**Kick-off: 12 kV switchgear panel, incoming feeder**

Utilities and factory substations ask us for a metal-clad panel with a withdrawable circuit breaker. It takes power from cables in the floor and feeds the busbars of a row. It must also measure current and voltage, limit surges and carry a protection relay.

**Ratings**
- 12 kV, 1,250 A, 50 Hz; 25 kA for 4 s, 63 kA peak
- 42 kV for a minute, 75 kV impulse; otherwise to IEC 62271-200
- Indoors, with condensation at night; IP4X with the doors shut

**Fit**
- Row pitch 800 mm
- Busbars join the neighbours' through flat links 80 mm wide, four M12 bolts a joint
- One cable a phase, 45 mm over its sheath, M12 lugs; station earth on M12
- At most 1.7 m deep and 2.6 m high over all fittings
- At most 1 tonne, the limit of site hoists

**Use**
- One person moves the breaker between its isolated test position and service, behind a shut door, in half a minute and with no more than 10 N m.
- That must be impossible while the breaker is closed, while the door is open or while the cable is earthed.
- The cable can be earthed only when dead and with the breaker isolated. The cable space opens only when the cable is earthed.
- The site supplies 220 V DC for control, and 230 V AC. The breaker must trip at 70% of the DC voltage, and by hand if that fails.
- An internal arc must vent upward, away from the operator.

**Business**
We expect 1,500 panels a year, at a middle price. We are a sheet-metal and switchgear works. There is no budget for large press tools, and panels are assembled by hand with ordinary tools.

**Design reasoning**

**What the ratings ask of the copper and the air**

1. *Short circuit.* Copper needs 25,000 × √4 / 143 = 350 mm² to survive 4 s. At 63 kA peak, bars 210 mm apart push each other with 2×10⁻⁷ × 63,000² / 0.21 = 3.8 kN a metre.
2. *Air.* I aim for 125 mm between bare live metal and earth, and use solid insulation where that can't be had.
3. *Width.* Bars 80 × 10 mm at a phase pitch of 210 leave 130 mm between phases. The outer edges stand at 250 and the wall's inner face at 386, which leaves 136 mm. The 800 mm pitch is nearly used up.

**Stacking the compartments**

4. The width allows nothing side by side, so the compartments stack: cables below, breaker in front at mid height, instruments above it, busbars behind. Earthed sheets part them.
5. The breaker rolls on a shelf 821 mm above the floor. A truck on the floor needs no transfer trolley, but it takes the place of the voltage transformers. Behind it stand arresters, cables and current transformers already. Transformer bases 260 mm deep would bring the depth from 1,535 to 1,795 mm, over the limit.

**A shell without a skeleton**

6. A welded frame of 40 mm tube inside the pitch would leave 400 − 40 − 250 = 110 mm of air. Folded 2 mm walls, riveted to floors, partitions and beams, leave 136. What comes out for service is bolted.
7. Sheets that surround single phases are non-magnetic, against eddy currents: aluminium round the contacts, stainless at the cable entry.
8. Each main bar stands on two resin posts, backed by a 50 × 16 mm steel beam from wall to wall. Both walls have a window that keeps 125 mm from the link bars.

**Moving the breaker behind a shut door**

9. A lever would need a long slot in the door. A screw needs one round port. With a 10 mm lead, 200 mm takes 20 turns, about 20 s; a 5 mm lead would take 40 s.
10. I allow 900 N for contacts and shutters. That is 900 × 0.010 / 2π = 1.4 N m before friction; I estimate 4 to 5 N m at the crank.
11. Twelve sprung copper fingers grip each 49 mm fixed contact, which they overlap by 20 mm. In test the gap is 180 mm. Ramps on the truck work levers that part two shutters.

**Closing and tripping**

12. Vacuum interrupters need a gap of only 11 mm. The moving stem, 26 mm less two keyways, has 507 mm²: 2.5 A/mm².
13. Over 3.2 mm of wipe the three contact springs take 3 × 2,050 N × 0.0032 m = 20 J. A solenoid closing directly in about 40 ms would have to give 500 W before losses. Instead a 70 W motor charges a 52 J spring. At 14 × 17/60 = 4 rpm, the 190° take 8 s.
14. A small coil releases a latch to trip. At 154 V and 85 °C I estimate 87 N from 6,500 turns of 0.19 mm wire, against 67 N needed; 0.18 mm wire would give only 70 N.

**Earthing, and who may do what when**

15. An over-centre spring snaps the earthing blades, so their speed doesn't depend on the hand. Copper links short the three phases, and six 70 mm² leads, 420 mm² together, run to the earth bar.
16. Interlocks carry the sequence:
   - A pawl holds the racking screw until the door is shut.
   - A closed breaker pushes a bolt into the shelf.
   - Between positions a rail lifts a feeler in front of the closing latch.
   - The earthing drive raises a 20 × 12 mm bolt 5.8 mm behind the truck.
   - A claw holds the cable door until the earth is on, and the open door then keeps it on.
   - A magnet frees the earthing port only while the live-line indicator finds the cable dead.

**Letting an arc out**

17. Each high-voltage compartment has a roof flap with steel bolts along one edge and two nylon screws opposite. The nylon breaks and the flap folds along a row of slits. I estimate about 0.3 bar for the smallest, over a 624 × 106 mm opening.

**Making**

- *Shell, doors, brackets:* laser and press brake, so no large tools. Most inner sheets and the roofs are galvanised; doors, front frame, end covers and rear covers are powder coated.
- *Contact boxes, posts, poles, bushings, current transformers:* epoxy gelled under pressure, round metal inserts in all but the bushings. At 9,000 contact boxes a year the moulds pay. Shapes must leave a split mould.
- *Bars:* flat copper, sawn, drilled and, where the route asks for it, bent; bends in 10 mm bar have an inside radius of 15 mm.
- *Contact fingers:* 72 a panel, 108,000 a year, so they are blanked.
- *Fixed main contacts and the truck's arms:* turned and silver plated.
- *Vacuum interrupters:* 4,500 a year, brazed from ceramic, copper and Kovar and evacuated. That takes a vacuum furnace, not ordinary tools, so a specialist supplier has to be found before release.
- *Cam and latches:* alloy steel, nitrided against wear.
- *Bought:* relay, voltage transformers, fuses, arresters, motor, clutches, bearings, hinges, locks, terminals, heaters against condensation.

**Assembly**

1. Set rivet nuts; join floors, partitions and beams to the left walls, then close with the right ones.
2. Fit shutter guides, contact boxes, bushings and main bars.
3. Fit earth bar, current transformers, earthing switch and drive, cable bars, arresters and voltage transformers.
4. Fit control gear, rails, shutters, wiring and the front frame.
5. Hang the lower door; roll in the finished truck.
6. Fit the roofs, hang the other doors, then add flaps and covers.

**Check against the brief**

- *Pitch 800 mm:* not shown. Posts and header measure 2 × 400 = 800 mm, which leaves nothing for paint and folding tolerances; they must be drawn narrower by these. End covers, needed only at the ends of a row, have screw heads 3 mm proud.
- *Depth, height:* met; 1,535 mm from compartment lamp to rear bolt heads, under 1,700, and 2,300 mm plus at most 63 for eye bolts, under 2,600.
- *Mass:* 850 kg estimated; to be weighed. Four M16 lifting points share it, 2.1 kN each on average.
- *Links, cable, station earth:* met; 80 mm bar ends with four 13.5 mm holes, cleats for 36 to 52 mm, M12 terminals.
- *Measuring, surges, relay:* drawn, with current transformers for 1,250/5 A, voltage transformers for 10 kV/100 V, 17 kV arresters and a relay on 220 V DC; heaters and compartment lamp take the 230 V AC. Accuracy and surge protection are to be tested.
- *1,250 A, short circuit, insulation, the rest of IEC 62271-200:* to be tested. A live contact stands 122 mm from the closed shutter, just under my 125; the shutters must move 3 mm forward. The earthing copper keeps its 350 mm² beside every hole: a pair of blades, 44 mm wide up to the clamp, has 366, the 50 × 10 mm links and earth bar 365, the 46 × 8 mm fixed contacts 368. Blades 32 mm wide would leave 220, links and bar of 40 mm 265, contacts of 38 mm 304.
- *Racking:* 20 s at one turn a second, under the 30 allowed: met; torque to be tested against the 10 N m.
- *Movement locks:* met in the geometry, after up to 6 mm of play; to be tested under force.
- *Earthing only when dead and isolated:* met in the geometry; the port also needs control power.
- *Cable space shut until earthed:* met at the front door, missed at the rear, where bolted covers have no interlock. They need trapped-key locks that open only with the earth on and keep it on.
- *Trip at 70%:* to be tested; the hot margin is 20 N. At 220 V the coil takes 133 W, which warms its 150 g of copper by 2.3 K a second. The auxiliary switch cuts it off as the breaker opens; should the breaker stick, the relay must drop its order within 10 s.
- *Trip by hand:* missed in service until the push rod is added; then to be tested. In service the button stands 278 mm behind the face of the shut door. With no way through, the operator would have to take a screw out of the instrument floor, press the door hook's tail down with a rod, and open the door. Instead he unscrews a knurled steel plug by hand and pushes a loose 10 mm rod, which must come with the panel but isn't in the model yet, through the 40 mm guide behind it. Its tip strays less than 4 mm, on a 24 mm button. Whether the plug's M12 thread holds back hot gas is for the arc test.
- *IP4X:* missed. Doors stand 3 mm off the frame without a seal, the 29 mm racking port has no plug, and in a row the gap between neighbours' walls, which the busbar links cross, is open above and behind. The doors need seals that clear the earthing port's slide, the racking port a steel flap that withstands an arc, and each such gap cover strips.
- *Condensation:* two 100 W heaters, in the breaker and cable compartments; to be tested.
- *Arc venting:* to be tested.
- *Price:* not costed. Nearly 1,700 pieces, fastenings included, weigh on assembly time.
- *Also:* the breaker can't trip freely during its closing stroke. The relay must hold its trip order until the contacts part; the delay must be timed.

**To do next**

1. Work out and draw the rear locks, the racking port's flap, the door seals, the gap strips and the push rod; the model below has none of them yet. Narrow the posts and header, and move the shutters.
2. Find a supplier for the vacuum interrupters, and prove earthing copper, rear locks, coil, push rod with its plug, racking port's flap and trip delay; all hold up release.
3. Fit the door seals and gap strips before the IP4X and arc tests; they hold up release too.

design.py (build123d, millimetres) builds the pieces and their assembly, and ends with product, the parts list, where each made piece names the folder of its shop programs. Its other words: bodies: what moves as one, the first standing still; joins: how the copies of a body hold; joints: a tree, each at 0 in the pose drawn; stops: copies that meet at the end of a range; loops: pins that close a linkage; couples: gears, screws, belts and cables; followers: pushed along until they touch; springs: their two ends; order: each copy with the way it comes from, and how far; show: about six seconds of the product at work; yearly: how many are made in a year; spec: the ratings, loads, sizes and flows of such a product; drives: what moves each axis; tools: tool points with their payload; harnesses: wires and cables with their ends, holds and runs, cut to length; fills: oil, gas, sand, potting or vacuum in a vessel, not drawn. Part 1 of 11:

FILE: design.py
"""Metal-clad withdrawable switchgear panel, 12 kV, 1250 A, 25 kA: an incoming feeder with its breaker truck in the test position."""

from contextlib import contextmanager
from math import acos, cos, degrees, dist, radians, sin, sqrt, tan

from build123d import *


def both(half, middle=0):
    return middle - half, middle + half


def grid(us, vs):
    return [(u, v) for u in us for v in vs]


def polar(radius, angle, centre=(0, 0)):
    return centre[0] + radius * cos(radians(angle)), centre[1] + radius * sin(radians(angle))


X, Y, Z = Vector(1, 0, 0), Vector(0, 1, 0), Vector(0, 0, 1)
LEFT, RIGHT = SIDES = (-1, 1)
HANDS = {LEFT: "left", RIGHT: "right"}
CUT = Mode.SUBTRACT

# Standard parts
HEXAGONS = {4: (7, 2.8, 3.2), 5: (8, 3.5, 4.7), 6: (10, 4, 5.2), 8: (13, 5.3, 6.8), 10: (16, 6.4, 8.4), 12: (18, 7.5, 10.8), 16: (24, 10, 14.8)}  # flats, head, nut
CAP_HEADS = {5: (8.5, 4), 6: (10, 5), 8: (13, 6), 12: (18, 10), 16: (24, 14)}  # diameter, key
PAN_HEADS = {3: (5.6, 2.4), 4: (8, 3.1), 4.2: (8, 3.5), 5: (9.5, 3.7)}  # diameter, height
CLEAR = {3: 3.2, 4: 4.5, 5: 5.5, 6: 6.6, 8: 9, 10: 11, 12: 13.5, 16: 17.5}
THREAD_PITCH = {4: 0.7, 5: 0.8, 6: 1, 8: 1.25, 10: 1.5, 12: 1.75, 16: 2, 22: 1.5, 32: 1.5}
NUT_HOLE, RIVET_HOLE, PAINTED_RIVET_HOLE, STANDOFF_HOLE, WASHER_T = 11, 6.1, 6.3, 8.7, 2.5
SHEET_SCREW_HOLE, TAPPING_HOLE = 6.4, 3.3
PIN_D, PIN_HOLE, PIN_GRIP, PIN_HEAD, PIN_TAIL = 8, 8.2, 9.5, (12, 2.5), 3
CLIP_GROOVE = (6, 0.75)  # DIN 6799 6
PRESS = 0.03  # a dowel's seat is reamed so much under size

# Shell. Its sheets share one origin: on the floor, midway between the faces of the front posts.
T, LIP, CORNER_GAP = 2, 30, 0.4
LIP_BOLT = 17  # from a sheet's outer face to the bolts in its lips
HALF_WIDTH, HEIGHT, BACK = 400, 2300, 1428
WALL = 388  # outer face of the side walls
INNER, SEAM_X = WALL - T, WALL - LIP_BOLT
WALL_FRONT, SPLIT = 20, 710
FLAP_HEIGHT, ROOF = 20, 1900
TOP = HEIGHT - FLAP_HEIGHT
OPENING, POST_DEPTH, FOLD_RELIEF = 328, 55, 1173
FLOOR, SHELF = 40, 821
BOX_FLOOR, BOX_CEILING, BOX_BACK = 1610, 2220, 450  # instrument compartment
MOUNT_Y, MOUNT_Z = 415, (1650, 2186)
CONTACT_PLATE_T, CONTACT_PLATE_Z = 3, (715, 1630)
PARTITION = SPLIT - T
PLATE_FACE = PARTITION - CONTACT_PLATE_T
BUS_FLOOR, BUS_SUMP, BUS_SLOPE, BUS_BACK = 1243, 1161, (935, 1010), 1308  # busbar partition
BEAM_Y, BEAM_HEIGHT, BEAM_BOLT = 1393, 60, 55
REAR_SEAM, REAR_FOOT, REAR_PAN = 948, 28, 27
FRONT_RAILS = {"Sill": (0, FLOOR), "Crossbar": (700, SHELF), "Transom": (1560, BOX_FLOOR), "Top rail": (2195, TOP)}
TROLLEY_X, TROLLEY_SCREW, TROLLEY_PIN = 246, 26, 22
HEADER_FOOT, HEADER_KNEE, HEADER_CHIN, HEADER_BROW, HEADER_T = 2216, 2274, -55, -73, 1
HEADER_BOLT_X, HEADER_BOLT_Z = 365, (2235, 2265)
EYE_X, EYE_Y, FRONT_LIFT_Y, LIFT_BOLT, LIFT_CHAMFER = 362, 1195, 240, 28, 3
COVER_SCREWS, POST_SCREWS = grid([735], (303, 940, 1577)), grid([33], (58, 940, 1822))
POST_PAD, POST_PAD_T, POST_SINK = 26, 6, 13.5  # the posts' screws are sunk, for a row at a pitch of 800
FLAP_HALF, FLAP_BOLT_X, VENT_HALF, VENT_LAP = 340, (range(-300, 301, 150), both(324)), 312, 8
FLAP_HINGE, FLAP_SLIT, FLAP_SLIT_PITCH = 30, (96, T), 111
FLAPS = {"Breaker flap": (TOP, (470, 700)), "Busbar flap": (ROOF, (730, 1270)), "Cable flap": (ROOF, (1274, 1426))}
TRUNK_Y, TRUNK_LENGTH, TRUNK_DEPTH = 165, 690, 50
TRUNKS = ((LEFT, 70), (LEFT, 875), (RIGHT, 875))
TRUNK_RIVETS = grid(both(90), (60, TRUNK_LENGTH - 60))
GLAND_HALF, GLAND_DEPTH, GLAND_BORE = 320, 110, 60
GLAND_BOLTS = grid(both(305), [60])
ANCHORS = grid(both(315), (120, 1290))

# Fixings (y, z) of each cross member in the walls: screws if it is set to a gauge or equipped on the bench, else steel rivets
SCREWED = ("Shelf", "Mounting plate")
WALL_FIXINGS = {
    "Front floor": grid((90, 370, 650), [FLOOR - LIP_BOLT]),
    "Rear floor": grid((770, 1070, 1370), [FLOOR - LIP_BOLT]),
    "Shelf": grid((110, 380, 650), [SHELF - LIP_BOLT]),
    "Instrument floor": grid((110, 390), [BOX_FLOOR - LIP_BOLT]),
    "Instrument ceiling": grid((110, 390), [BOX_CEILING - LIP_BOLT]),
    "Instrument back": grid([BOX_BACK + LIP_BOLT], (1700, 2140)),
    "Mounting plate": grid([MOUNT_Y + LIP_BOLT], (1700, 2120)),
    "Top plate": grid((100, 650), [TOP - LIP_BOLT]),
    "Roof": grid((770, 1370), [ROOF - LIP_BOLT]),
    "Busbar partition": [(830, BUS_FLOOR - LIP_BOLT), (1150, BUS_SUMP - LIP_BOLT)] + grid([BUS_BACK + LIP_BOLT], (1280, 1540, 1800)),
}

# Doors
DOORS = {"upper door": (1594, 2212), "middle door": (792, 1572), "lower door": (10, 710)}
DOOR_HALF, WING_X, PANEL_X = 384, 320, 302
DOOR_BACK, WING, PANEL = -3, -27, -45
HINGES = {"upper door": (1650, 2123), "middle door": (853, 1173, 1493), "lower door": (75, 643)}
LOCKS = {door: HINGES[door] for door in ("upper door", "lower door")}
HINGE_X, HINGE_HALF, KNUCKLE_D, KNUCKLE_HALF, LEAF_T, HINGE_STEP = -392, 31, 15, 10.3, 9, 8
HINGE_BOLT, HINGE_FOOT_BOLT, HINGE_LEAF_BOLT, DOOR_SWING = 18, 3, 21, 110
LATCH_X, DEVICE_D, DEVICE_HOLE = 361, 22, 22.5  # 22 mm devices in their standard hole
LOCK_REACH, TONGUE_T, LOCK_TONGUE, LOCK_THREAD = T - WING + 0.2, 8, (54, 24), 12
WINDOW, WINDOW_Z = (305, 141), {"middle door": 1144, "lower door": 547}
COMB_COLUMNS, COMB_PITCH, COMB_FLATS = 15, (21.75, 25), 21
PANE, PANE_T, PANE_HOLE, PANE_STUDS = (365, 200), 5, 7, grid(both(130), both(86))
HANDLE_PIVOT, HANDLE_SWING, HANDLE_PIN = (-44, 1115), 40, 6
FINGER, FINGER_X = 30, (-7, -2.5)
HANDLE_SCREWS = (50, 178)  # above the pivot
FINGER_PIN = polar(FINGER, -HANDLE_SWING / 2)
LATCH_LIFT = -2 * FINGER_PIN[1]
HOOKS, LATCH_GUIDES, LATCH_Y = (1000, 1240, 1480), (1050, 1420), -15
CATCH_Z, LATCH_T = 642, 4
RELAY_AT, RELAY, RELAY_CASE, RELAY_STUDS = (-125, 2003), (196, 274), (170, 250), grid(both(92), both(120))
RELAY_WINDOW = both(65), (-113, 118)
RELAY_CARDS, RELAY_DEPTH, LAMP_DEPTH, LINK_DEPTH, INDICATOR_DEPTH = (-55, 0, 55), 130, 48, 16, 70
LAMP_X, LAMP_Z, LAMP_LABEL_Z = (52, 133, 214), 1820, 1766
CONTROL_X, CONTROL_Z, CONTROL_LABEL_Z = [(k - 3.5) * 71 for k in range(8)], 1698, 1649
SELECTOR_ANGLES = (135, -135, 0, 0)
LINK_STUDS = grid([0], both(13))
TITLE_Z, WARNING_AT, MIMIC_AT = 1571, (-223, 1448), (0, 1422)
TITLE_T, SIGN_T = 2, 1
RATING_HOLES = grid(both(57.5), (913, 980))
SCREW_Z, PORT_SCREW = 855, 24
PORT_TUBE = 26  # reaches to the lead screw's square
LIGHT_AT, LIGHT, LIGHT_CASE, LIGHT_STUDS = (-215, 897), (100, 138), (70, 108), grid(both(43), both(50))
RELEASE_AT, RELEASE_WINDOW, RELEASE_SCREWS, RELEASE_STUD = (131, 876), (40, 20), grid(both(15), [-21]), (-8, -3)
RELEASE_LEG = 17  # above the middle of the window
INDICATOR_AT, INDICATOR, INDICATOR_CASE, INDICATOR_STUDS = (0, 340), (124, 83), (96, 60), grid(both(55), [0])
TAG_AT, TAG_SCREW = (-284, 1581), 10
TAG_SCREWS = grid(both(TAG_SCREW, TAG_AT[0]), [TAG_AT[1]])
STAY_EYE, STAY_PIN = (-200, -33), (-200, 70)
SLIDE_PINS, SLIDE_LIFT, SLIDE_GRIP = (880, 905), 55, 2 * T + 0.5

# Main circuit
PITCH, ARM_LOW, ARM_SPACING = 210, 1105, 275
PHASES, ARM_HIGH = (-PITCH, 0, PITCH), ARM_LOW + ARM_SPACING
CONTACTS = grid(PHASES, (ARM_LOW, ARM_HIGH))
CONTACT_D, CONTACT_LENGTH, CONTACT_FOOT = 49, 72, 22  # fixed contact 49, for 1250 A
CONTACT_WASHER = (32, 16.4, WASHER_T)  # NF E 25-511, narrow
BAR_W, BAR_T, BAR_BEND = 80, 10, 15
BAR_END = grid(both(20), both(20))  # bar end 80: four 13.5 holes
BAR_LAP = BAR_END[::3]
BOX_NOSE_D, BOX_FLANGE, BOX_FLOOR_DEPTH, BOX_BOLTS = 150, 16, 174, grid(both(75), both(75))
BRANCH_Y, BRANCH_TAIL = PARTITION + BOX_FLOOR_DEPTH - BAR_T / 2, 28
INSERTS = {6: (10, 12), 8: (13, 12), 12: (22, 25), 16: (30, 28)}  # diameter, length
POST_HEIGHT, BUS_POST_X = 140, both(PITCH / 2)
BUS_FRONT, BUS_REAR = PARTITION + POST_HEIGHT + BAR_T / 2, BUS_BACK - POST_HEIGHT - BAR_T / 2
BUS_LOW, BUS_HIGH, BUS_SPAN = 1382, 1698, both(PITCH + BAR_W / 2)
BUSES = {"A": (BUS_REAR, BUS_HIGH), "B": (BUS_FRONT, BUS_HIGH), "C": (BUS_REAR, BUS_LOW)}
FACING = {"A": -1, "B": 1, "C": -1}  # the way along y from a main bar to its branch
BUS_LINKS = [(y + BAR_T, z) for y, z in BUSES.values()]  # the bars that join the panels on site lap on the rear face, at either end
BUS_BEAM, BUS_BEAM_BOLTS, BUS_BEAM_THREAD = (16, 50), grid([0], both(15)), 26
BUS_BEAMS = {phase: (y - FACING[phase] * (BAR_T / 2 + POST_HEIGHT + T + BUS_BEAM[0] / 2), z) for phase, (y, z) in BUSES.items()}
AIR_GAP, BUS_WINDOW_R, BUS_WINDOW_CUT, BUS_PLATE_LAP, BUSHING_PLATE_T = 125, 120, 380, 4, 8  # the window in each wall keeps the air gap from every link bar
BUS_WINDOW = (BUS_FRONT + BAR_T / 2 - AIR_GAP, BUS_REAR + 1.5 * BAR_T + AIR_GAP), (BUS_LOW - BAR_W / 2 - AIR_GAP, BUS_HIGH + BAR_W / 2 + AIR_GAP)
BUS_WINDOW_TABS = [(1018, 1850), (1288, 1540)]  # between the phases
BUS_PLATE_SCREWS = [*BUS_WINDOW_TABS, (750, 1850), (1288, 1850), (1288, 1230), (1100, 1206), (935, 1371), (770, 1536)]
BUSHING, BUSHING_BOLTS = (100, 150), grid(both(52), both(84))
CT_Z, CT_FACE, CT_PAD, CT_BOLT_Z, CT_BASE_T, CT_CORE_Z = 850, 1175, 75, 140, 5, 100
CT_SIZE, CT_LEADS = (150, 256), grid(both(24), [CT_CORE_Z - 42])
CT_HEIGHT, CABLE_Y, TERMINAL_Y, SENSOR_Z = BEAM_Y - CT_FACE, 985, 1070, 775
TAP_W, TAP_T, TAP_BEND, ARRESTER_Y, ARRESTER_HEIGHT = 30, 5, 10, 805, 240
ARRESTER_FOOT_T, ARRESTER_SCREWS = 3, grid(both(68), [0])
VT_Y, VT_FEET = 510, grid(both(60), both(115))
FUSE_BODY, FUSE_CAP_D, FUSE_CAP, CLIP_HEIGHT, CLIP_T = 192, 45, 33, 34, 0.8  # HV fuse 192
CLIP_Y, CLIP_Z = (VT_Y, VT_Y + FUSE_BODY + FUSE_CAP), FLOOR + ARRESTER_FOOT_T + ARRESTER_HEIGHT + TAP_T
EARTH_BAR_Y, EARTH_LEAD_X, EARTH_LUG_T, LUG_WASHER, EARTH_SPACER, EARTH_SLOT = 1340, 318, 4, 16, (20, CLEAR[8], 25), (54, 14)
EARTH_BAR_EDGES = (-20, 30)  # from its row of holes: 50 x 10 leaves 365 mm2 beside an M12 hole
EARTH_BAR_TOP, EARTH_TERMINAL_X = FLOOR + EARTH_SPACER[2] + BAR_T, both(350)  # M12, for the station earth and the links to the next panels
CABLE_D, CLEAT_Z, CLEAT_BASE, CLEAT_EAR, CLEAT_BOLTS = 48, 150, 37, 48, grid(both(37.5), [0])

# Earthing switch and its drive
SWITCH_FEET, SWITCH_WEB, SWITCH_HALF, SWITCH_T = (350, 640), CT_FACE + POST_HEIGHT, 285, 4
SWITCH_POST_Z, SWITCH_BOLT_Z, SWITCH_SHAFT, SWITCH_D, CHEEK_T = 620, 565, (1275, 380), 25, 6
SWITCH_SPACER = 32, SWITCH_D + 0.1, 6
EARTH_SWING, BLADE_OPEN, BLADE_LENGTH, BLADE_T, BLADE_BOLTS, BLADE_CLAMP = 90, 225, 200, 6, (45, 75), 140
JAW_X, JAW_T, BLADE_NIP, BLADE_BEVEL = 40, 8, 0.3, 1
BLADE_LEAD_X = [x for phase in PHASES for x in both(20, phase + JAW_X)]
STAR_W, STAR_HALF, STAR_REACH = 50, (PITCH - JAW_T - BAR_T) / 2 - BLADE_T, (60, 108)  # 50 x 10 from phase to phase, 365 mm2 beside its bolts: 25 kA for 4 s takes 350 mm2
STAR_LINE = [*grid([-STAR_HALF], STAR_REACH), *grid([STAR_HALF], STAR_REACH[::-1])]
SURGE_LUG_X = 294
EARTH_LUG_X = [*BLADE_LEAD_X, *both(EARTH_LEAD_X), SURGE_LUG_X]
DRIVE_X, DRIVE_Z, DRIVE_D, DRIVE_NOSE, DRIVE_FLATS = 359, 750, 20, 6, 17
CRANK, CRANK_T, CRANK_W, CRANK_HUB, SQUARE = 50, 8, 30, 36, 14
BALL_REACH, BALL_STUD = 16, 20  # DIN 71802 AS16
BALL_X, BALL_HIGH = polar(CRANK, BLADE_OPEN, (DRIVE_X, DRIVE_Z))
BALL_Y, BALL_LOW = polar(CRANK, BLADE_OPEN, SWITCH_SHAFT)
SWITCH_SHAFT_HALF, DRIVE_END = BALL_X - BALL_REACH - CRANK_T, BALL_Y + BALL_REACH
FLAG_T, DOOR_FLAG_Y, TRUCK_FLAG_Y, DOOR_FLAG, TRUCK_FLAG = 10, 70, 448, 66, 100
FLAGS = ((DOOR_FLAG_Y, 270), (TRUCK_FLAG_Y, 250))  # place and direction
DRIVE_BEARINGS = (DOOR_FLAG_Y + FLAG_T + 2.2, DRIVE_END - 2.2)
BARRIER_X, BARRIER_T, BARRIER_BOLTS = 287, 4, grid((790, 1150), (520, 860))
DRIVE_BRACKET_T, DRIVE_BRACKET_Z, DRIVE_BRACKET_BOLTS, FLAG_DOWEL = 6, (-120, 32), grid([28], (-106, 18)), 6
DRIVE_FEET = [(y + way * u, DRIVE_Z + way * v) for y, way in zip(DRIVE_BEARINGS, (1, -1)) for u, v in DRIVE_BRACKET_BOLTS]
TOGGLE_OPEN, TOGGLE_ANCHOR = 90 + EARTH_SWING / 2, (SWITCH_SHAFT[0], 150)
TOGGLE_PIN = polar(CRANK, TOGGLE_OPEN, SWITCH_SHAFT)
BUFFER, BUFFER_X, BUFFER_R, BUFFER_STUD, BUFFER_SEAT_T, STOP_LEVER_T, ARM_HUB = (30, 30), -225, 70, 16, 10, 12, 44  # a snap of 18.5 J presses a buffer in by 9, or 7.4 degrees
BUFFERS = grid([BUFFER_X], both(BUFFER_R, SWITCH_SHAFT[1]))
HOOK_D, HOOK_W, HOOK_REACH, HOOK_STEM, HOOK_HEAD = 11, 8, 27, 14, 18  # groove of a spring post
POST_HEXAGON, M10_RELIEF = (19, 6), (7.8, 2.5)
TOGGLE_X = -SWITCH_SHAFT_HALF - CRANK_T - HOOK_REACH
ANCHOR_REACH, ANCHOR_FOOT, ANCHOR_THREAD = -TOGGLE_X - SWITCH_HALF - CHEEK_T, 30, 20
LIMIT_TRAVEL, LIMIT_T, LIMIT_LENGTH, LIMIT_SCREWS = 5, 25, 62, (36, 54)
LIMIT_AT = polar(CRANK, TOGGLE_OPEN - EARTH_SWING, (CRANK_W / 2 - 2, 0))  # its plunger's tip, from the shaft

# Interlocks of the earthing drive
NOSE_D, NOSE_FLOOR, NOSE_SEAT, NOSE_PIN_Y, NOSE_PLAY, NOSE_SLOT = 32, 40, 42, 55, 45, (19.3, PIN_HOLE)  # past dead centre the shaft runs ahead of the handle
TRUCK_BOLT_W, TRUCK_BOLT_T, TRUCK_BOLT_SLOT = 20, 12, (268, SHELF - T / 2)
TRUCK_BOLT_PIN, TRUCK_BOLT_Y, LONG_GRIP = polar(TRUCK_FLAG, FLAGS[1][1], (DRIVE_X, DRIVE_Z)), TRUCK_FLAG_Y - 0.2 - TRUCK_BOLT_T / 2, FLAG_T + TRUCK_BOLT_T + 0.5
TRUCK_BOLT_WAY = Vector(TRUCK_BOLT_SLOT[0] - TRUCK_BOLT_PIN[0], 0, TRUCK_BOLT_SLOT[1] - TRUCK_BOLT_PIN[1]).normalized()
BOLT_GUIDE_AT, BOLT_GUIDE, BOLT_GUIDE_T, BOLT_BACKING_T, BOLT_GUIDE_BOLTS = (TRUCK_BOLT_SLOT[0], TRUCK_BOLT_Y), (52, 180), 8, 10, grid(both(14), both(75))
CLAW_X, CLAW_T, CLAW_PIVOT, CLAW_SWING, CLAW_FAN, CLAW_JAW = 309, 5, (DOOR_FLAG_Y + FLAG_T / 2, 672), 40, 57, (6, 16)
CLAW_STOP = polar(CLAW_JAW[1] + 3, 180 - CLAW_SWING, polar(10, 270 - CLAW_SWING, CLAW_PIVOT))
CLAW_BRACKET_T, CLAW_FEET, CATCH_T, CATCH_BAR = 4, grid([68], (612, 672)), 6, 7
SLIDE_LOCK, SLIDE_LOCK_D, SLIDE_LOCK_STROKE, MAGNET_Y, MAGNET_HALF = (DRIVE_X - 12, 910), 6, 6, (7, 55), 19
MAGNET_SCREWS = grid([LIP_BOLT], both(12, SLIDE_LOCK[1]))

# Centre lines (y, z) of the bent bars
BRANCH_KNEES, LOWER_RUN, LUG_Y, LUG_Z = {"A": 1630, "B": 1580, "C": 1495}, 1000, CABLE_Y + 20, 745
CT_BAR_Y, TAP_Y, TAP_Z = CT_FACE - BAR_T / 2, BUS_FRONT + (BAR_T + TAP_T) / 2, CLIP_Z - TAP_T / 2
LOWER_BRANCH_LINE = [(BRANCH_Y, ARM_LOW + BRANCH_TAIL), (BRANCH_Y, LOWER_RUN), (CT_BAR_Y, LOWER_RUN), (CT_BAR_Y, CT_Z + CT_PAD - BAR_W / 2)]
CABLE_BAR_LINE = [(BUS_FRONT, SENSOR_Z - 30), (BUS_FRONT, CT_Z), (CT_BAR_Y, CT_Z), (CT_BAR_Y, SWITCH_BOLT_Z - 20)]
CABLE_TERMINAL_LINE = [(TERMINAL_Y + BAR_W / 2, CT_Z - BAR_T), (LUG_Y, CT_Z - BAR_T), (LUG_Y, LUG_Z - BAR_W / 2)]
TAP_BAR_LINE = [(TAP_Y, SENSOR_Z + 20), (TAP_Y, TAP_Z), (CLIP_Y[1] - 15, TAP_Z)]

# Control gear
HEATERS, HEATER, HEATER_BOLT, HEATER_LUG_T = {LEFT: (400, 200), RIGHT: (520, 1000)}, (150, 70), 83, 3
RAIL_Z, DUCT_Z, RAIL_LENGTH, RAIL_SCREWS = (2095, 1930, 1775), (2003, 1852, 1697), 650, both(300)
RAIL_HEIGHT = 7.5  # DIN rail 35 x 7.5
SOCKET_AT = (190, 130)
SOCKET_SCREWS = grid(both(57, SOCKET_AT[0]), [SOCKET_AT[1]])
BREAKER_X, VT_BREAKER_X, AUXILIARY_X, CONTROLLER_X = (-250, -200, -150, -100), -25, (100, 150), 225
POLE_WIDTH, DEVICE_HALF = 17.8, 42  # DIN 43880 housings
TERMINALS, TERMINAL_PITCH, TERMINAL_HALF, TERMINAL_X, SLOT_PITCH = 40, 6.2, 22, 137.5, 25
BUS_BLOCK_AT, BUS_BLOCK, BUS_BLOCK_SCREWS = (-300, 290), (64, 44, 30), grid(both(40), [0])

# Wiring
DUCT_DEPTH, WIRE_Y, FEED_Z, TIE_HOLE, TIE_SPAN = 80, MOUNT_Y - 25, MOUNT_Z[1] - 16, 5.5, 18
GROMMET, GROMMET_X = (28, 80), INNER - TRUNK_DEPTH / 2 - 2
FLOOR_RUN_X, VT_RUN_Y, RISER_Y, SENSOR_RUN_Z, CT_RUN_Z, EARTH_RUN_Y = 345, 325, 1360, 735, 659, 740
LOOM_STRIP, LOOM_STRIP_HEIGHT, EARTH_STUD = (590, 16), 15, (0, 26)

# Rails and shutters
TRACK_X, TRACK, TRACK_BOLT_Y = 317, (16, 12), (150, 600)
GUIDE_BOLT_X, GUIDE_BOLT_Y = 350, (90, 380, 640)
STRIP_X, STRIP_W, STRIP_T, STRIP_BOLT_Y = -150, 50, 5, (215, 605)
STRIP_TAB_Y, STRIP_LUG = 640, 30  # its end is bent down through the shelf, for the earth lead's lug
STRIP_LINE = [(STRIP_BOLT_Y[0] - 15, STRIP_T / 2), *grid([STRIP_TAB_Y + STRIP_T / 2], (STRIP_T / 2, -STRIP_LUG - 15))]
SHUTTER_Y, SHUTTER_HALF, SHUTTER_ROOM = 676, 72, 132
ROD_X, ROD_Y, ROD_D, HOLDER_HEIGHT, HOLDER_BORE, SOCKET_FLOOR, SLIDER_BORE = 340, 690, 12, 25, 12.05, 6, 12.2
SLIDER_LENGTH, SLIDER_FOOT, SLIDER_SCREWS = 165, -10, (5, 55)
SLIDER_Z = [ARM_LOW + SLIDER_FOOT + SLIDER_LENGTH / 2 + k * (SLIDER_LENGTH + HOLDER_HEIGHT) for k in (0, 1)]
ROD_HOLDERS = (885, sum(SLIDER_Z) / 2, SLIDER_Z[1] + (SLIDER_LENGTH + HOLDER_HEIGHT) / 2 + SHUTTER_ROOM)
RETURN_SPRING = (ROD_HOLDERS[0] + HOLDER_HEIGHT / 2, ARM_LOW + SLIDER_FOOT)
LEVER_X, LEVER_T, LEVER_Y, RAMP_Z = 316, 4, 310, 945
LOW_PIVOT, HIGH_PIVOT = grid([LEVER_Y], both(31, RAMP_Z))
LOW_ROLLER, HIGH_ROLLER = grid([400], both(12, RAMP_Z))
LOW_TIP, HIGH_TIP, ROLLER_D = (598, 1048), (657, 1121), 19
ROLLER_SPACER = 16, PIN_HOLE, 7  # over the plain half of a KR19's stud
PADLOCK_AT, PADLOCK_HOLE = (655, 1158), 9  # one padlock holds the two shutters to each other, shut
SHUTTER_STUDS = grid([-ROD_X - 1], (ARM_LOW + 30, ARM_HIGH + 30))
WALL_STUDS = [(555, z + way * SHUTTER_ROOM / 2) for (_, z), way in zip(SHUTTER_STUDS, (-1, 1))]
LEVER_BRACKET_T, LEVER_BRACKET_BOLTS = 5, grid([LEVER_Y], both(80, RAMP_Z))
RAMP_X, RAMP_T, RAMP_SINK, RAMP_BOLTS = 302, 8, 18, grid((215, 330), [920])  # 3.2 inside the heads of the levers' pins; the truck has 1.3 of side play

# Racking chassis, in the test position
STROKE, LEAD, SCREW_D, SCREW_CORE, JOURNAL_D, SCREW_NOSE = 200, 10, 24, 19, 20, (-18, 1)
CHASSIS_HALF, CHASSIS_Y, CHASSIS_Z, FRAME_T, LEDGE_T = 300, (60, 430), (832, 877), 3, 12
WHEEL_D, WHEEL_Y, WHEEL_FLANGE, WHEEL_BORE, WHEEL_HUB = 36, (85, 405), 44, 16, 20
AXLE_JOURNAL, AXLE_HEAD, AXLE_SOCKET, AXLE_STUD, AXLE_BLANK = (WHEEL_BORE - 0.06, WHEEL_HUB + 0.3), (23, 4.2), (8, 5), 14, (9.03, 2)
WHEEL_Z = SHELF + TRACK[1] + WHEEL_D / 2
YOKE_HALF, YOKE_Y, YOKE, BEAM_STRAP_HALF, BEAM_STRAP_T = 326, 45, (30, 40), 290, 6
GRIP_Y, GRIP_BEND, YOKE_FILLER, TONGUE = (0, -41), 14, (25, 35), (12, 14)
GRIP_SEAT, GRIP_THREAD, GRIP_SCREW_Y, GRIP_HEAD_ROOM = 8.1, 14, 6, 10.5
GRIP_X, GRIP_D, BOLT_THROW, BOLT_HEEL, YOKE_BLOCK = (175, 255), 8, 17, 110, 30
GRIP_SLOT, GRIP_SLOT_X = (BOLT_THROW + GRIP_D + 0.1, GRIP_D + 0.1), [side * (x - BOLT_THROW / 2) for side in SIDES for x in GRIP_X]
SCREW_BUSH_D, BOLT_HEAD_ROOM = 26, 14
RACK_NUT, RACK_NUT_BOSS, RACK_NUT_FLANGE, RACK_NUT_BOLT, COLLAR = 32, (20, 5), 12, 40, 16
THREAD_END = CHASSIS_Y[0] + FRAME_T + RACK_NUT + STROKE
SCREW_TAIL_D = SCREW_CORE - 1  # under the root, so that the nut goes on over it
TRAPEZOID, CREST_PLAY = (1.8, 30), 0.5  # ISO 2904: width of the groove's floor, flank angle
SCREW_SHOULDER, SCREW_RELIEFS = CHASSIS_Y[0] + 0.2, [(y, y + LEAD) for y in (CHASSIS_Y[0] + FRAME_T, THREAD_END - LEAD)]
COLLAR_Y = (YOKE_Y - YOKE[0] / 2 - COLLAR - 0.2, THREAD_END)
BREAKER_BOLTS = grid(both(260), (109.5, 384.5))
COLLAR_D, COLLAR_BEVEL, SHOE_SCREWS, SHOE_T = 32, 3, grid((*both(16, STRIP_X), STRIP_X), [262]), 0.8
POSITION_X, POSITION_PRESS, POSITION_LEAD = -12.5, 2.5, 3.5  # each plunger stands at the edge of the collar's land
POSITIONS = {"test": COLLAR_Y[1] + COLLAR / 2 + POSITION_LEAD, "service": COLLAR_Y[1] + COLLAR / 2 - STROKE - POSITION_LEAD}

# Interlocks of the truck. The pawl's pivot lies on the tangent through its tooth, so that the crank can't throw it out.
YOKE_FACE, NOSE_Z = YOKE_Y - YOKE[0] / 2, SCREW_Z - YOKE[1] / 2
NOTCHES, NOTCH_W, NOTCH_R, NOTCH_FLOOR, PAWL_WHEEL_D = 6, 9, 2.7, 16, 46
PAWL_T, PAWL_ARM, PAWL_SWING, PAWL_BITE, PAWL_SEAT = 6, 73, 7, PAWL_WHEEL_D / 2 - NOTCH_FLOOR, (30, -8)
PAWL_PIVOT, PAWL_Y = polar(PAWL_ARM, PAWL_SWING, polar(NOTCH_FLOOR + PAWL_BITE / 2, 90 + PAWL_SWING, (0, SCREW_Z))), YOKE_FACE - FRAME_T - 0.2 - PAWL_T / 2
PAWL_SPRING_AT, PAWL_SPRING_Z = (PAWL_PIVOT[0] + PAWL_SEAT[0], PAWL_Y), (NOSE_Z + FRAME_T, PAWL_PIVOT[1] + PAWL_SEAT[1])
PLUNGER_X, PLUNGER_D, PLUNGER_STEM, PLUNGER_BODY, PLUNGER_STROKE, KEYHOLE = 125, 12, 6, (22, YOKE_FACE + T), 6, (12.5, 7)
KEYHOLE_FLOOR = PLUNGER_BODY[1] + PLUNGER_STROKE - YOKE_Y
PLUG_LATCH_X, PLUG_LATCH_T, PLUG_LATCH_PIVOT, PLUG_LATCH_SWING, PLUG_BRACKET_T = 300, 5, (66, 1585), 20, 4
HOOK_PIVOT, HOOK_SWING, DOOR_HOOK_T, DOOR_HOOK_W, DOOR_HOOK_DROP = (40, 1503), 30, 5, 12, 11
HOOK_THROAT, KEEPER_SLOT, KEEPER_PLAY = (-56, 10), (12, 20), 1.5  # the throat's corner, from the pivot
HOOK_DRIVER, HOOK_TAIL, HOOK_TAIL_SLOPE, HOOK_BRACKET_Y = (26, -92), 54, 35, (36, 126)
DOOR_HOOK_X = PLUG_LATCH_X - PLUG_LATCH_T - 0.5 - DOOR_HOOK_T / 2
HOOK_RELEASE, HOOK_BRACKET_X = (DOOR_HOOK_X + 2, HOOK_PIVOT[0] + 43), DOOR_HOOK_X - (DOOR_HOOK_T + PLUG_BRACKET_T) / 2 - 0.2
KEEPER_AT = (DOOR_HOOK_X, HOOK_PIVOT[0] + HOOK_THROAT[0] + KEEPER_PLAY, HOOK_PIVOT[1] + HOOK_THROAT[1] - LATCH_T / 2)
HOOK_BRACKET_SCREWS = grid([HOOK_BRACKET_X - 18], (HOOK_BRACKET_Y[0] + 10, HOOK_BRACKET_Y[1] - 10))
PLUG_BRACKET_SCREWS = grid([PLUG_LATCH_X + 22], both(11, PLUG_LATCH_PIVOT[0]))

# Vacuum circuit breaker
FRAME_HALF, FRAME_Y, FRAME_WALL, FRAME_TOP, DECK = 280, (70, 425), 250, 1345, 936
FASCIA_Y, FASCIA_SCREWS, SHIELD_Z, SHIELD_HALF = 50, grid([79], (930, 1290)), 1232, 220
SHIELD_SCREWS = grid([108], both(80, SHIELD_Z))
LIFTING_EAR, LIFTING_EYE = 56, 30
CONDUIT_AT, GLAND_HEIGHT, LOOM_X, LOOM_TIES, CHASSIS_TIE = (-170, 130), 28, -140, (1300, 1165, 980), (-110, 203)
MAIN_SHAFT, MAIN_SWING, SHAFT_FLATS, HUB_FLATS, HUB_PIN_HOLE = (180, 1000), 40, 22, 22.1, 4.1
POLE_CRANK, POLE_CRANK_OPEN, MAIN_LEVER, MAIN_LEVER_OPEN = 42.5, 110, 55, 140
LATCH_LEVER, CAM_ROLLER_D = 72, 26
TRIP_PIN = polar(LATCH_LEVER, MAIN_LEVER_OPEN, MAIN_SHAFT)
CRANK_PIN, LEVER_PIN = polar(POLE_CRANK, POLE_CRANK_OPEN, MAIN_SHAFT), polar(MAIN_LEVER, MAIN_LEVER_OPEN, MAIN_SHAFT)
DAMPER_X, ROLLER_LEVER_X, OPENING_LEVER_X = -250, 24, 229
POLE_CRANK_X = tuple(x - 10 for x in PHASES)
MAIN_LEVER_X = (DAMPER_X, OPENING_LEVER_X)
DAMPER_BOLTS = grid([LEVER_PIN[0]], (1075, 1115))
POLE_Y, ROCKER_AXLE, AXLE_D, AXLE_BORE, END_THREAD = 335, (257, 908), 16, 16.05, 24
ROCKER_REAR, ROCKER_END, ROCKER_W, ROCKER_LEAN = (POLE_Y, 901), 22, 20, 100
RIB_T, RIB_OFFSET, RIB_FOOT, DECK_LIP, SPACER_D = 5, 33.5, 888, (22, 45), 20
RIB_X, SADDLE_X, SADDLE_D, SADDLE_PLAY, JOURNAL_FLANGE = both(PITCH - RIB_OFFSET), -RIB_OFFSET, 32, 0.3, (38, 2)
RETURN_PIN = (36, 175)  # distance and direction from a pole crank's roller
CAM_SHAFT, CAM_X, CAM_T, CAM_BASE, CAM_TOP, CHEEK_X = (150, 1072), 35, 12, 25.5, 63.2, 80
CORNER_RELIEF = 3, 11.5  # in the cam's hexagon: diameter, distance from the axis
MODULE, WHEEL_TEETH, PINION_TEETH, BACKLASH, GEAR_X, WHEEL_W, PINION_W, MOTOR_SHAFT_D = 2, 60, 17, 0.16, -53, 16, 20, 12
ROOT_FILLET, PINION_BORE, PINION_CLIP = 0.3 * MODULE, MOTOR_SHAFT_D + 0.12, (11.5, 1.1)  # DIN 471 12
CLUTCH_D, CLUTCH_W, HEXAGON_START = 47, 14, -22.5  # CSK 20
MOTOR_CLUTCH_D, MOTOR_CLUTCH_W, SLEEVE_D = 52, 15, 25  # CSK 25
SLEEVE_BORE, SLEEVE_SEAT, SLEEVE_COLLAR, SLEEVE_SLOT, SLEEVE_PLAY, SLEEVE_PIN_X = 20.1, 16, (36, 8), (12, 1.3), 19.6, -41
MOTOR_AT = (CAM_SHAFT[0], CAM_SHAFT[1] + MODULE * (WHEEL_TEETH + PINION_TEETH) / 2)
MOTOR_SCREWS = [polar(26, 45 + 90 * k) for k in range(4)]
CHEEK_BOLTS = grid(both(CHEEK_X + 16), (1060, 1300))
BEARING_D, BEARING_W, SEAT_D = 42, 12, 20.01  # bearing 6004 on a k6 seat
HOUSING_D, HOUSING_EYE, HOUSING_DEPTH, HOUSING_RIM = 50, 24, 18, 13
BACKSTOP_D = 56  # its bearing is a second CSK 20, which holds the cam shaft between the strokes of the hand lever
HOUSING_BOLTS = {d: [polar((d + HOUSING_RIM) / 2, 90 + 120 * k) for k in range(3)] for d in (HOUSING_D, BACKSTOP_D)}
SPRING_CRANK_X, SPRING_CRANK_T, SPRING_CRANK, CRANK_PIN_REACH, FLYWHEEL_D, FLYWHEEL_HUB = 118, 32, 25, 23, 124, (32, 16)
FLYWHEEL_PIN_X = SPRING_CRANK_X - (SPRING_CRANK_T + FLYWHEEL_HUB[1]) / 2
SPRING_BAR, SPRING_BAR_SIZE, SPRING_HOOK = (145, 1321), (12, 25), (145, 1319)
CLOSING_PIN, CLOSING_X, OPENING_X = polar(SPRING_CRANK, 90, CAM_SHAFT), SPRING_CRANK_X + SPRING_CRANK_T / 2 + CRANK_PIN_REACH, OPENING_LEVER_X + CRANK_T / 2 + HOOK_REACH

# Latches, coils and indicators of the breaker. The cam shaft is held charged just past its dead centre.
CHARGED, LATCH_AXLE, LATCH_BITE, CLOSING_BITE, LATCH_SWING, OVERTRAVEL = 190, (MAIN_SHAFT[0] - LATCH_LEVER, 1185), 2.5, 2, 8, 1.2
RELEASE_X, CIRCLIP = {"trip": 12, "closing": 48}, (15.2, 1.1)  # DIN 471 16
HOLDING_PIN = (32, 343)  # on the cam
BUTTON_Z, BUTTON_STROKE, TAIL_W, TAIL_TIP, TAIL_TOP = 1255, 9, 16, 8, 92
PUSH_ROD, PUSH_GUIDE = (RELEASE_X["trip"], BUTTON_Z), (20, 12, 40)  # a loose 10 mm rod reaches the trip button through the shut door
COIL_Y, COIL_FOOT, COIL_HEIGHT, COIL_STROKE, COIL_YOKE_T, COIL_BOLTS = 205, 1219, 56, 2.3, 4, grid([-24], (1235, 1259))
CORE_D, CORE_HEIGHT, CORE_SPIGOT, ARMATURE_HEIGHT, STRIKER_D, STRIKER_HEAD, STRIKER_SEAT = 20, 20, 16, 45, 5, (10, 3), 15
POLE_FACE_D, RESIDUAL_GAP = 18, 0.2  # the armature lands on a ledge of the bobbin, clear of the core
BOBBIN_D, BOBBIN_BORE, BOBBIN_FLANGE, WINDING = 35.6, (20.2, 20.9), 1.5, (35, 22.8)
STRIKER_Z, YOKE_HOOK, LATCH_SPRING, ROUND_AXLE = COIL_FOOT - COIL_YOKE_T, (138, COIL_FOOT + COIL_HEIGHT + 6), 76, 7.7
LATCH_HOOK, LEVER_HOOK = polar(LATCH_SPRING, 280, YOKE_HOOK), polar(LATCH_SPRING - ROUND_AXLE, 270, LATCH_AXLE)
HAND_LEVER_X, HAND_LEVER_T, HAND_LEVER_W, HAND_SWING = -30, 8, 20, 35
FLAG_X, FLAG_WALL, FLAG_FILLET, FLAG_RIM, DRUM_R, DRUM_LIFT, DRUM_SWITCH = -90, 3, 1, 34, 40, 4, 40
FLAG_LEVER, FLAG_HEEL, AUXILIARY_AT, FLAG_SHEET, FLAG_SPACER = (82, 180 - MAIN_SWING / 2), (38, -5), (213, 1024.5), 1, (16, PIN_HOLE, 5)
FLAG_EYE, FLAG_EYE_D, FLAG_LINK_X = polar(*FLAG_LEVER, MAIN_SHAFT), 24, -CHEEK_X - FLAG_SPACER[2] - 0.1 - FLAG_SHEET
FLAG_GUIDES, FLAG_STROKE, FLAG_LEVER_X = grid(FLAG_EYE[:1], (1062, 1100)), 2 * (FLAG_EYE[1] - MAIN_SHAFT[1]), FLAG_LINK_X - FLAG_SHEET - CRANK_T / 2
FLAG_GRIP = CRANK_T + 2 * FLAG_SHEET + 0.5
WINDOW_X, COUNTER_Z, COUNTER_Y, COUNTER_SCREWS, COUNTER_WINDOW = -108, 1230, (54, 136), (106, 126), (28, 8)
FLAG_WINDOW, POSITION_WINDOW, CHARGE_WINDOW = (28, 24), (-64, 1115), (WINDOW_X, 1098)  # behind the door's window
BOARD_AT, BOARD, BOARD_T, BOARD_HOLES, BOARD_Y = (-212, 1255), (84, 60), 1.6, grid(both(37), both(24)), FRAME_WALL - 10
BREAKER_STUD, WIRE_PORT, PLUG_EXIT = (205, 1290), (168, 1247), (78, 66)
LOCK_BOLT_AT, LOCK_BOLT_D, LOCK_BOLT_Z, LOCK_BOLT_HEAD = (OPENING_LEVER_X, MAIN_SHAFT[0] - MAIN_LEVER), 12, (SHELF + 5, 1004), (20, 6)
LOCK_GUIDE_Z, LOCK_STROKE, LOCK_WINDOW = 948, 17, 4
LOCK_SPRING = LOCK_BOLT_Z[1] - LOCK_BOLT_HEAD[1] - LOCK_GUIDE_Z

# Between test and service a rail on the shelf lifts a feeler in front of the closing latch, before the lock bolt is off its slots
FEELER_AT, FEELER, FEELER_BODY, FEELER_PLAY, LATCH_HEEL = (49, 85.5), (6, 12), 18, 1.5, 1051
FEELER_GUIDE_Z, FEELER_SCREWS = 1027, grid([103], (1045, 1057))
POSITION_RAIL, POSITION_RAMP, POSITION_RAIL_BOLTS = (16, 8), 35, grid([0], both(60, STROKE / 2))
POSITION_RAMP_LENGTH = POSITION_RAIL[1] / tan(radians(POSITION_RAMP))

# Tension springs: diameter, wire, and how far the hooks reach past the middle of their pin or hole
TENSION_SPRINGS = {"Toggle spring": (36, 6.5, (8.75, 8.75)), "Closing spring": (42, 7, (9, 0.5)), "Opening spring": (28, 4, (7.5, 0.9)), "Latch spring": (18, 1.4, (0, 0)),
                   "Trip spring": (18, 2, (0, 0))}

# Pole, from its foot on the deck
POLE_D, BOSS_D, BOSS_FACE = 124, 84, 70
SPOUT, SPOUT_LENGTH, TERMINAL_COVER = (65, 83), 36, 12  # a collar round each arm's root, in a groove of the sleeve: 84 along the joint, then 54 of air to earth
POLE_LOW, POLE_HIGH, POLE_BOLTS = ARM_LOW - DECK, ARM_HIGH - DECK, grid(both(46), both(46))
GAP, WIPE, STEM_D, DISC_D, DISC_T, DISC_Z = 11, 3.2, 26, 58, 6, 344
STEM_HEAD, STEM_COLLAR, STEM_RELIEF, STEM_THREAD = 20, (46, 3), (13, 4), 28
SLITS, SLIT_W, SLIT_START = 4, 3, (4, 14)
DISC_BOSS = (24, 5)  # a disc is brazed on only inside its slits, so that the current runs out along the petals
KEYWAY, KEY_PLAY, GUIDE_EAR = (4, 3), 0.08, 8  # two keys of the guide keep the pull rod's 35 N m off the bellows
BOTTLE_D, BOTTLE_BORE, BOTTLE, BOTTLE_CAP_T, BELLOWS, BELLOWS_D = 88, 76, (248, 398), 4, 45, (44, 32)
RING, RING_D, GUIDE_D, BELLOWS_LAND = (204, 234), 74, 44, 1.5
GUIDE_EARS, GUIDE_WALL, GUIDE_RIBS = grid(both(GUIDE_D / 2), [0]), 2.5, 8
BAND_D, BAND_W, BAND_T, BAND_RIM, BAND_PRELOAD, LOUVRES = 30, 14, 0.5, 2, 0.2, 24
BANDS = [RING[1] - k * BAND_W for k in (1, 2)]  # two a pole, each with two louvres idle over the keyways: 28 A a louvre
PULL_ROD, EYE_TOP, EYE_D, PLUG_D, PLUG_SEAT = (66, 189), 14, 30, 22, -12
EYE_BUSH_SEAT, EYE_BORE, EYE_FLANGE, EYE_SLOT, EYE_PIN = EYE_D + 4 - PRESS, 14, (46, 5), CRANK_T + 1, ROCKER_REAR[1] - DECK
WIPE_D, WIPE_HEAD, WIPE_SOCKET, WIPE_THREAD, WIPE_RELIEF = 13.9, (19, 8), (8, 5), 20, (9.4, 3.5)
ARM_LENGTH, ENGAGED, FINGERS, FINGER_LENGTH, FINGER_T, GARTERS = 171, 20, 12, 64, 8, (10, 54)  # tulip 49
ARM_BORE, FINGER_SEAT, FINGER_RELIEF, CAGE_NOTCH = 33, both(6, ARM_LENGTH - ENGAGED + 9), 28, (2, 2.2)
SHROUD_D, SHROUD_BORE, SHROUD_LENGTH = 94, (84, 86), 56  # over the tulip: 135 through air to a shutter's edge


# Features. Across X a point is (y, z), across Y it is (x, z), across Z it is (x, y).


def across(axis, level=0):
    return Plane.YZ.offset(level) if axis == X else Plane.XZ.offset(-level) if axis == Y else Plane.XY.offset(level)


def on(x, y, z, way=Z, side=None):
    """A place whose own z points along way, and whose own x along side."""
    return Location(Plane((x, y, z), x_dir=side or (Y if abs(way.X) > 0.9 else X), z_dir=way))


def raised(places, height):
    return [place * Pos(0, 0, height) for place in places]


def block(xs, ys, zs, mode=Mode.ADD):
    with Locations(tuple(sum(span) / 2 for span in (xs, ys, zs))):
        Box(*(abs(b - a) for a, b in (xs, ys, zs)), mode=mode)


def rod(axis, span, d, centres=((0, 0),), mode=Mode.ADD):
    with BuildSketch(across(axis, span[0])) as section:
        with Locations(*centres):
            Circle(d / 2)
    extrude(section.sketch, span[1] - span[0], dir=axis, mode=mode)


def hexagon(axis, span, flats, centres=((0, 0),), mode=Mode.ADD):
    with BuildSketch(across(axis, span[0])) as section:
        with Locations(*centres):
            RegularPolygon(flats / 2, 6, major_radius=False)
    extrude(section.sketch, span[1] - span[0], dir=axis, mode=mode)


def pad(axis, span, size, radius, centres=((0, 0),), mode=Mode.ADD):
    """Rounded rectangles, or slots where the radius is half the width."""
    with BuildSketch(across(axis, span[0])) as section:
        with Locations(*centres):
            if 2 * radius < min(size):
                RectangleRounded(*size, radius)
            else:
                SlotOverall(max(size), min(size), rotation=90 * (size[1] > size[0]))
    extrude(section.sketch, span[1] - span[0], dir=axis, mode=mode)


def outline(plane, corners):
    """A closed sketch through corners (u, v) or (u, v, radius)."""
    with BuildSketch(plane) as section:
        Polygon(*(corner[:2] for corner in corners), align=None)
        for u, v, radius in (corner for corner in corners if len(corner) == 3):
            fillet(section.vertices().sort_by_distance((u, v, 0))[0], radius)
    return section.sketch


def slab(axis, span, corners, mode=Mode.ADD):
    extrude(outline(across(axis, span[0]), corners), span[1] - span[0], dir=axis, mode=mode)


def lever(axis, span, *eyes):
    """A plate that runs on tangents from each round end (u, v, diameter) to the next."""
    with BuildSketch(across(axis, span[0])) as section:
        for u, v, d in eyes:
            with Locations((u, v)):
                Circle(d / 2)
        for first, second in zip(eyes, eyes[1:]):
            a, b = Vector(first[:2]), Vector(second[:2])
            along, taper = (b - a).normalized(), (first[2] - second[2]) / 2 / (b - a).length
            right, left = (along * taper + Z.cross(along) * side * sqrt(1 - taper**2) for side in SIDES)
            Polygon(a + right * first[2] / 2, b + right * second[2] / 2, b + left * second[2] / 2, a + left * first[2] / 2, align=None)
    extrude(section.sketch, span[1] - span[0], dir=axis)


def turned(corners, place=Location(), mode=Mode.ADD):
    """A body of revolution about the place's z, from corners (diameter, z) or (diameter, z, radius)."""
    section = outline(Plane.XZ, [(d / 2, *rest) for d, *rest in corners])
    revolve(section.moved(place), Axis.Z.located(place), mode=mode)


def tube(span, outer, inner, mode=Mode.ADD):
    turned([(inner, span[0]), (outer, span[0]), (outer, span[1]), (inner, span[1])], mode=mode)

def drill(places, d, depth=6):
    with Locations(*places):
        Hole(d / 2, depth)


def bent(line, t, r):
    """The corners of a strip of thickness t about a centre line, with inside bend radius r."""
    points = [Vector(point) for point in line]
    normals = [Z.cross(b - a).normalized() for a, b in zip(points, points[1:])]
    faces = {side: [] for side in SIDES}
    for point, before, after in zip(points, normals[:1] + normals, normals + normals[-1:]):
        turn = before.cross(after).Z
        for side, face in faces.items():
            corner = point + (before + after) * (side * t / 2 / (1 + before.dot(after)))
            face.append((corner.X, corner.Y, r if turn * side > 0 else r + t) if abs(turn) > 1e-6 else (corner.X, corner.Y))
    return faces[LEFT] + faces[RIGHT][::-1]


def fold(axis, span, line, t=T, r=None):
    slab(axis, span, bent(line, t, r or t))


def flange(axis, level, start, end, depth, t=T, ears=(False, False)):
    """An edge flange on a web whose outer face is at level. The web lies left of start to end; ears close the corners."""
    a, b = (across(axis, level).from_local_coords(point) for point in (start, end))
    along, up = (b - a).normalized(), axis * (depth / abs(depth))
    out = along.cross(across(axis).z_dir)
    section = outline(Plane(a, x_dir=out, z_dir=out.cross(up)), bent([(-t, t / 2), (1.5 * t, t / 2), (1.5 * t, abs(depth))], t, t))
    extrude(section, (b - a).length, dir=along)
    for wanted, point, way in zip(ears, (a, b), (-along, along)):
        if wanted:
            ear = outline(Plane(point, x_dir=out, z_dir=out.cross(up)), [(t, 2 * t), (2 * t, 2 * t), (2 * t, abs(depth)), (t, abs(depth))])
            extrude(ear, t - CORNER_GAP, dir=way)


def pan(axis, level, us, vs, depth, lips="SENW", t=T):
    """A sheet of outside size us by vs, its outer face at level, with flanges on the named edges (S: least v, W: least u)."""
    south, east, north, west = (2 * t * (edge in lips) for edge in "SENW")
    corners = [(us[0] + west, vs[0] + south), (us[1] - east, vs[0] + south), (us[1] - east, vs[1] - north), (us[0] + west, vs[1] - north)]
    slab(axis, (level, level + t * depth / abs(depth)), corners)
    for k, edge in enumerate("SENW"):
        if edge in lips:
            flange(axis, level, corners[k], corners[(k + 1) % 4], depth, t, ("SENW"[k - 1] in lips, "SENW"[(k + 1) % 4] in lips))


# Standard parts


def shank(d, length):
    turned([(0, 0), (0, -length), (d - 1.2, -length), (d, 0.6 - length), (d, 0)])


def hexagon_head(flats, height):
    hexagon(Z, (0, height), flats)
    turned([(0, 0), (flats - 0.1, 0), (1.2 * flats, flats / 14), (1.2 * flats, height - flats / 14), (flats - 0.1, height), (0, height)], mode=Mode.INTERSECT)


def make_bolt(d, length):
    with BuildPart() as bolt:
        hexagon_head(*HEXAGONS[d][:2])
        shank(d, length)
    return bolt.part


def make_washer_bolt(d, length, washer=24):
    with BuildPart() as bolt:
        hexagon_head(HEXAGONS[d][0], HEXAGONS[d][1] + WASHER_T)
        rod(Z, (0, WASHER_T), washer)
        shank(d, length - WASHER_T)
    return bolt.part


def make_washer_nut():
    with BuildPart() as nut:
        hexagon_head(HEXAGONS[12][0], HEXAGONS[12][2] + WASHER_T)
        rod(Z, (0, WASHER_T), 24)
        Hole(6)
    return nut.part


def make_rivet():
    with BuildPart() as rivet:
        turned([(0, 3.6), (10.5, 3.6, 3.5), (10.5, 0), (6, 0), (6, -2 * T), (10.5, -2 * T), (10.5, -2 * T - 3.6, 3.5), (0, -2 * T - 3.6)])
    return rivet.part


def make_nut(d):
    flats, _, height = HEXAGONS[d]
    with BuildPart() as nut:
        hexagon_head(flats, height)
        Hole(d / 2)
    return nut.part


def make_cap_screw(d, length):
    head, key = CAP_HEADS[d]
    with BuildPart() as screw:
        turned([(0, 0), (head, 0), (head, 0.9 * d), (0.9 * head, d), (0, d)])
        hexagon(Z, (0.45 * d, d), key, mode=CUT)
        shank(d, length)
    return screw.part


def make_pan_screw(d, length):
    head, height = PAN_HEADS[d]
    with BuildPart() as screw:
        turned([(0, 0), (head, 0), (head, height, height / 2), (0, height)])
        block(both(head / 4), both(0.5), (0.4 * height, height), CUT)
        block(both(0.5), both(head / 4), (0.4 * height, height), CUT)
        shank(d, length)
    return screw.part


def make_button_screw(length):
    with BuildPart() as screw:
        turned([(0, 0), (10.5, 0), (10.5, 3.3, 2.8), (0, 3.3)])
        hexagon(Z, (1.3, 3.3), 4, mode=CUT)
        shank(6, length)
    return screw.part


def make_countersunk_screw(d, length, key=5):
    with BuildPart() as screw:
        turned([(0, 0), (2.24 * d, 0), (d, -0.62 * d), (0, -0.62 * d)])
        shank(d, length)
        hexagon(Z, (-0.4 * d, 0), key, mode=CUT)
    return screw.part


def make_ring(outer, inner, height):
    """Washers, spacers, and coil springs at their fitted length."""
    with BuildPart() as ring:
        tube((0, height), outer, inner)
    return ring.part


def make_dowel(d, length):
    with BuildPart() as dowel:
        rod(Z, (0, length), d)
        chamfer(dowel.edges().filter_by(GeomType.CIRCLE), d / 10)
    return dowel.part


def make_stud(d, length):
    with BuildPart() as stud:
        shank(d, length)
    return stud.part


def make_rivet_nut(grip=T):
    with BuildPart() as nut:
        turned([(8, 0), (NUT_HOLE, 0), (NUT_HOLE, -grip), (13.5, -grip), (13.5, -grip - 1.5), (NUT_HOLE, -grip - 2.5), (NUT_HOLE, -12), (8, -12)])
    return nut.part


def make_e_clip():
    with BuildPart() as clip:
        tube((0, 0.7), 12, 6)
        block((0, 6), both(2.6), (0, 0.7), CUT)
    return clip.part


def make_link_pin(grip=PIN_GRIP):
    (head, height), (groove, width), tip = PIN_HEAD, CLIP_GROOVE, -grip - PIN_TAIL
    with BuildPart() as pin:
        turned([(0, height), (head, height), (head, 0), (PIN_D, 0), (PIN_D, -grip), (groove, -grip), (groove, -grip - width), (PIN_D, -grip - width),
                (PIN_D, tip + 0.5), (PIN_D - 1, tip), (0, tip)])
    return pin.part


# Shell. A bolted place lies on the plane where two sheets meet and points to the bolt's head.


def at_walls(points, sides=SIDES):
    return [on(side * INNER, y, z, X * side) for side in sides for y, z in points]


def on_level(z, points, way=Z):
    return [on(x, y, z, way) for x, y in points]


def on_upright(y, points, way=-Y):
    return [on(x, y, z, way) for x, z in points]


def rail_rivets(name, sides=SIDES):
    low, high = FRONT_RAILS[name]
    levels = (low + 20, high - 20) if high - low > 60 else [(low + high) / 2]
    return [on(side * OPENING, LIP_BOLT, z, X * side) for side in sides for z in levels]
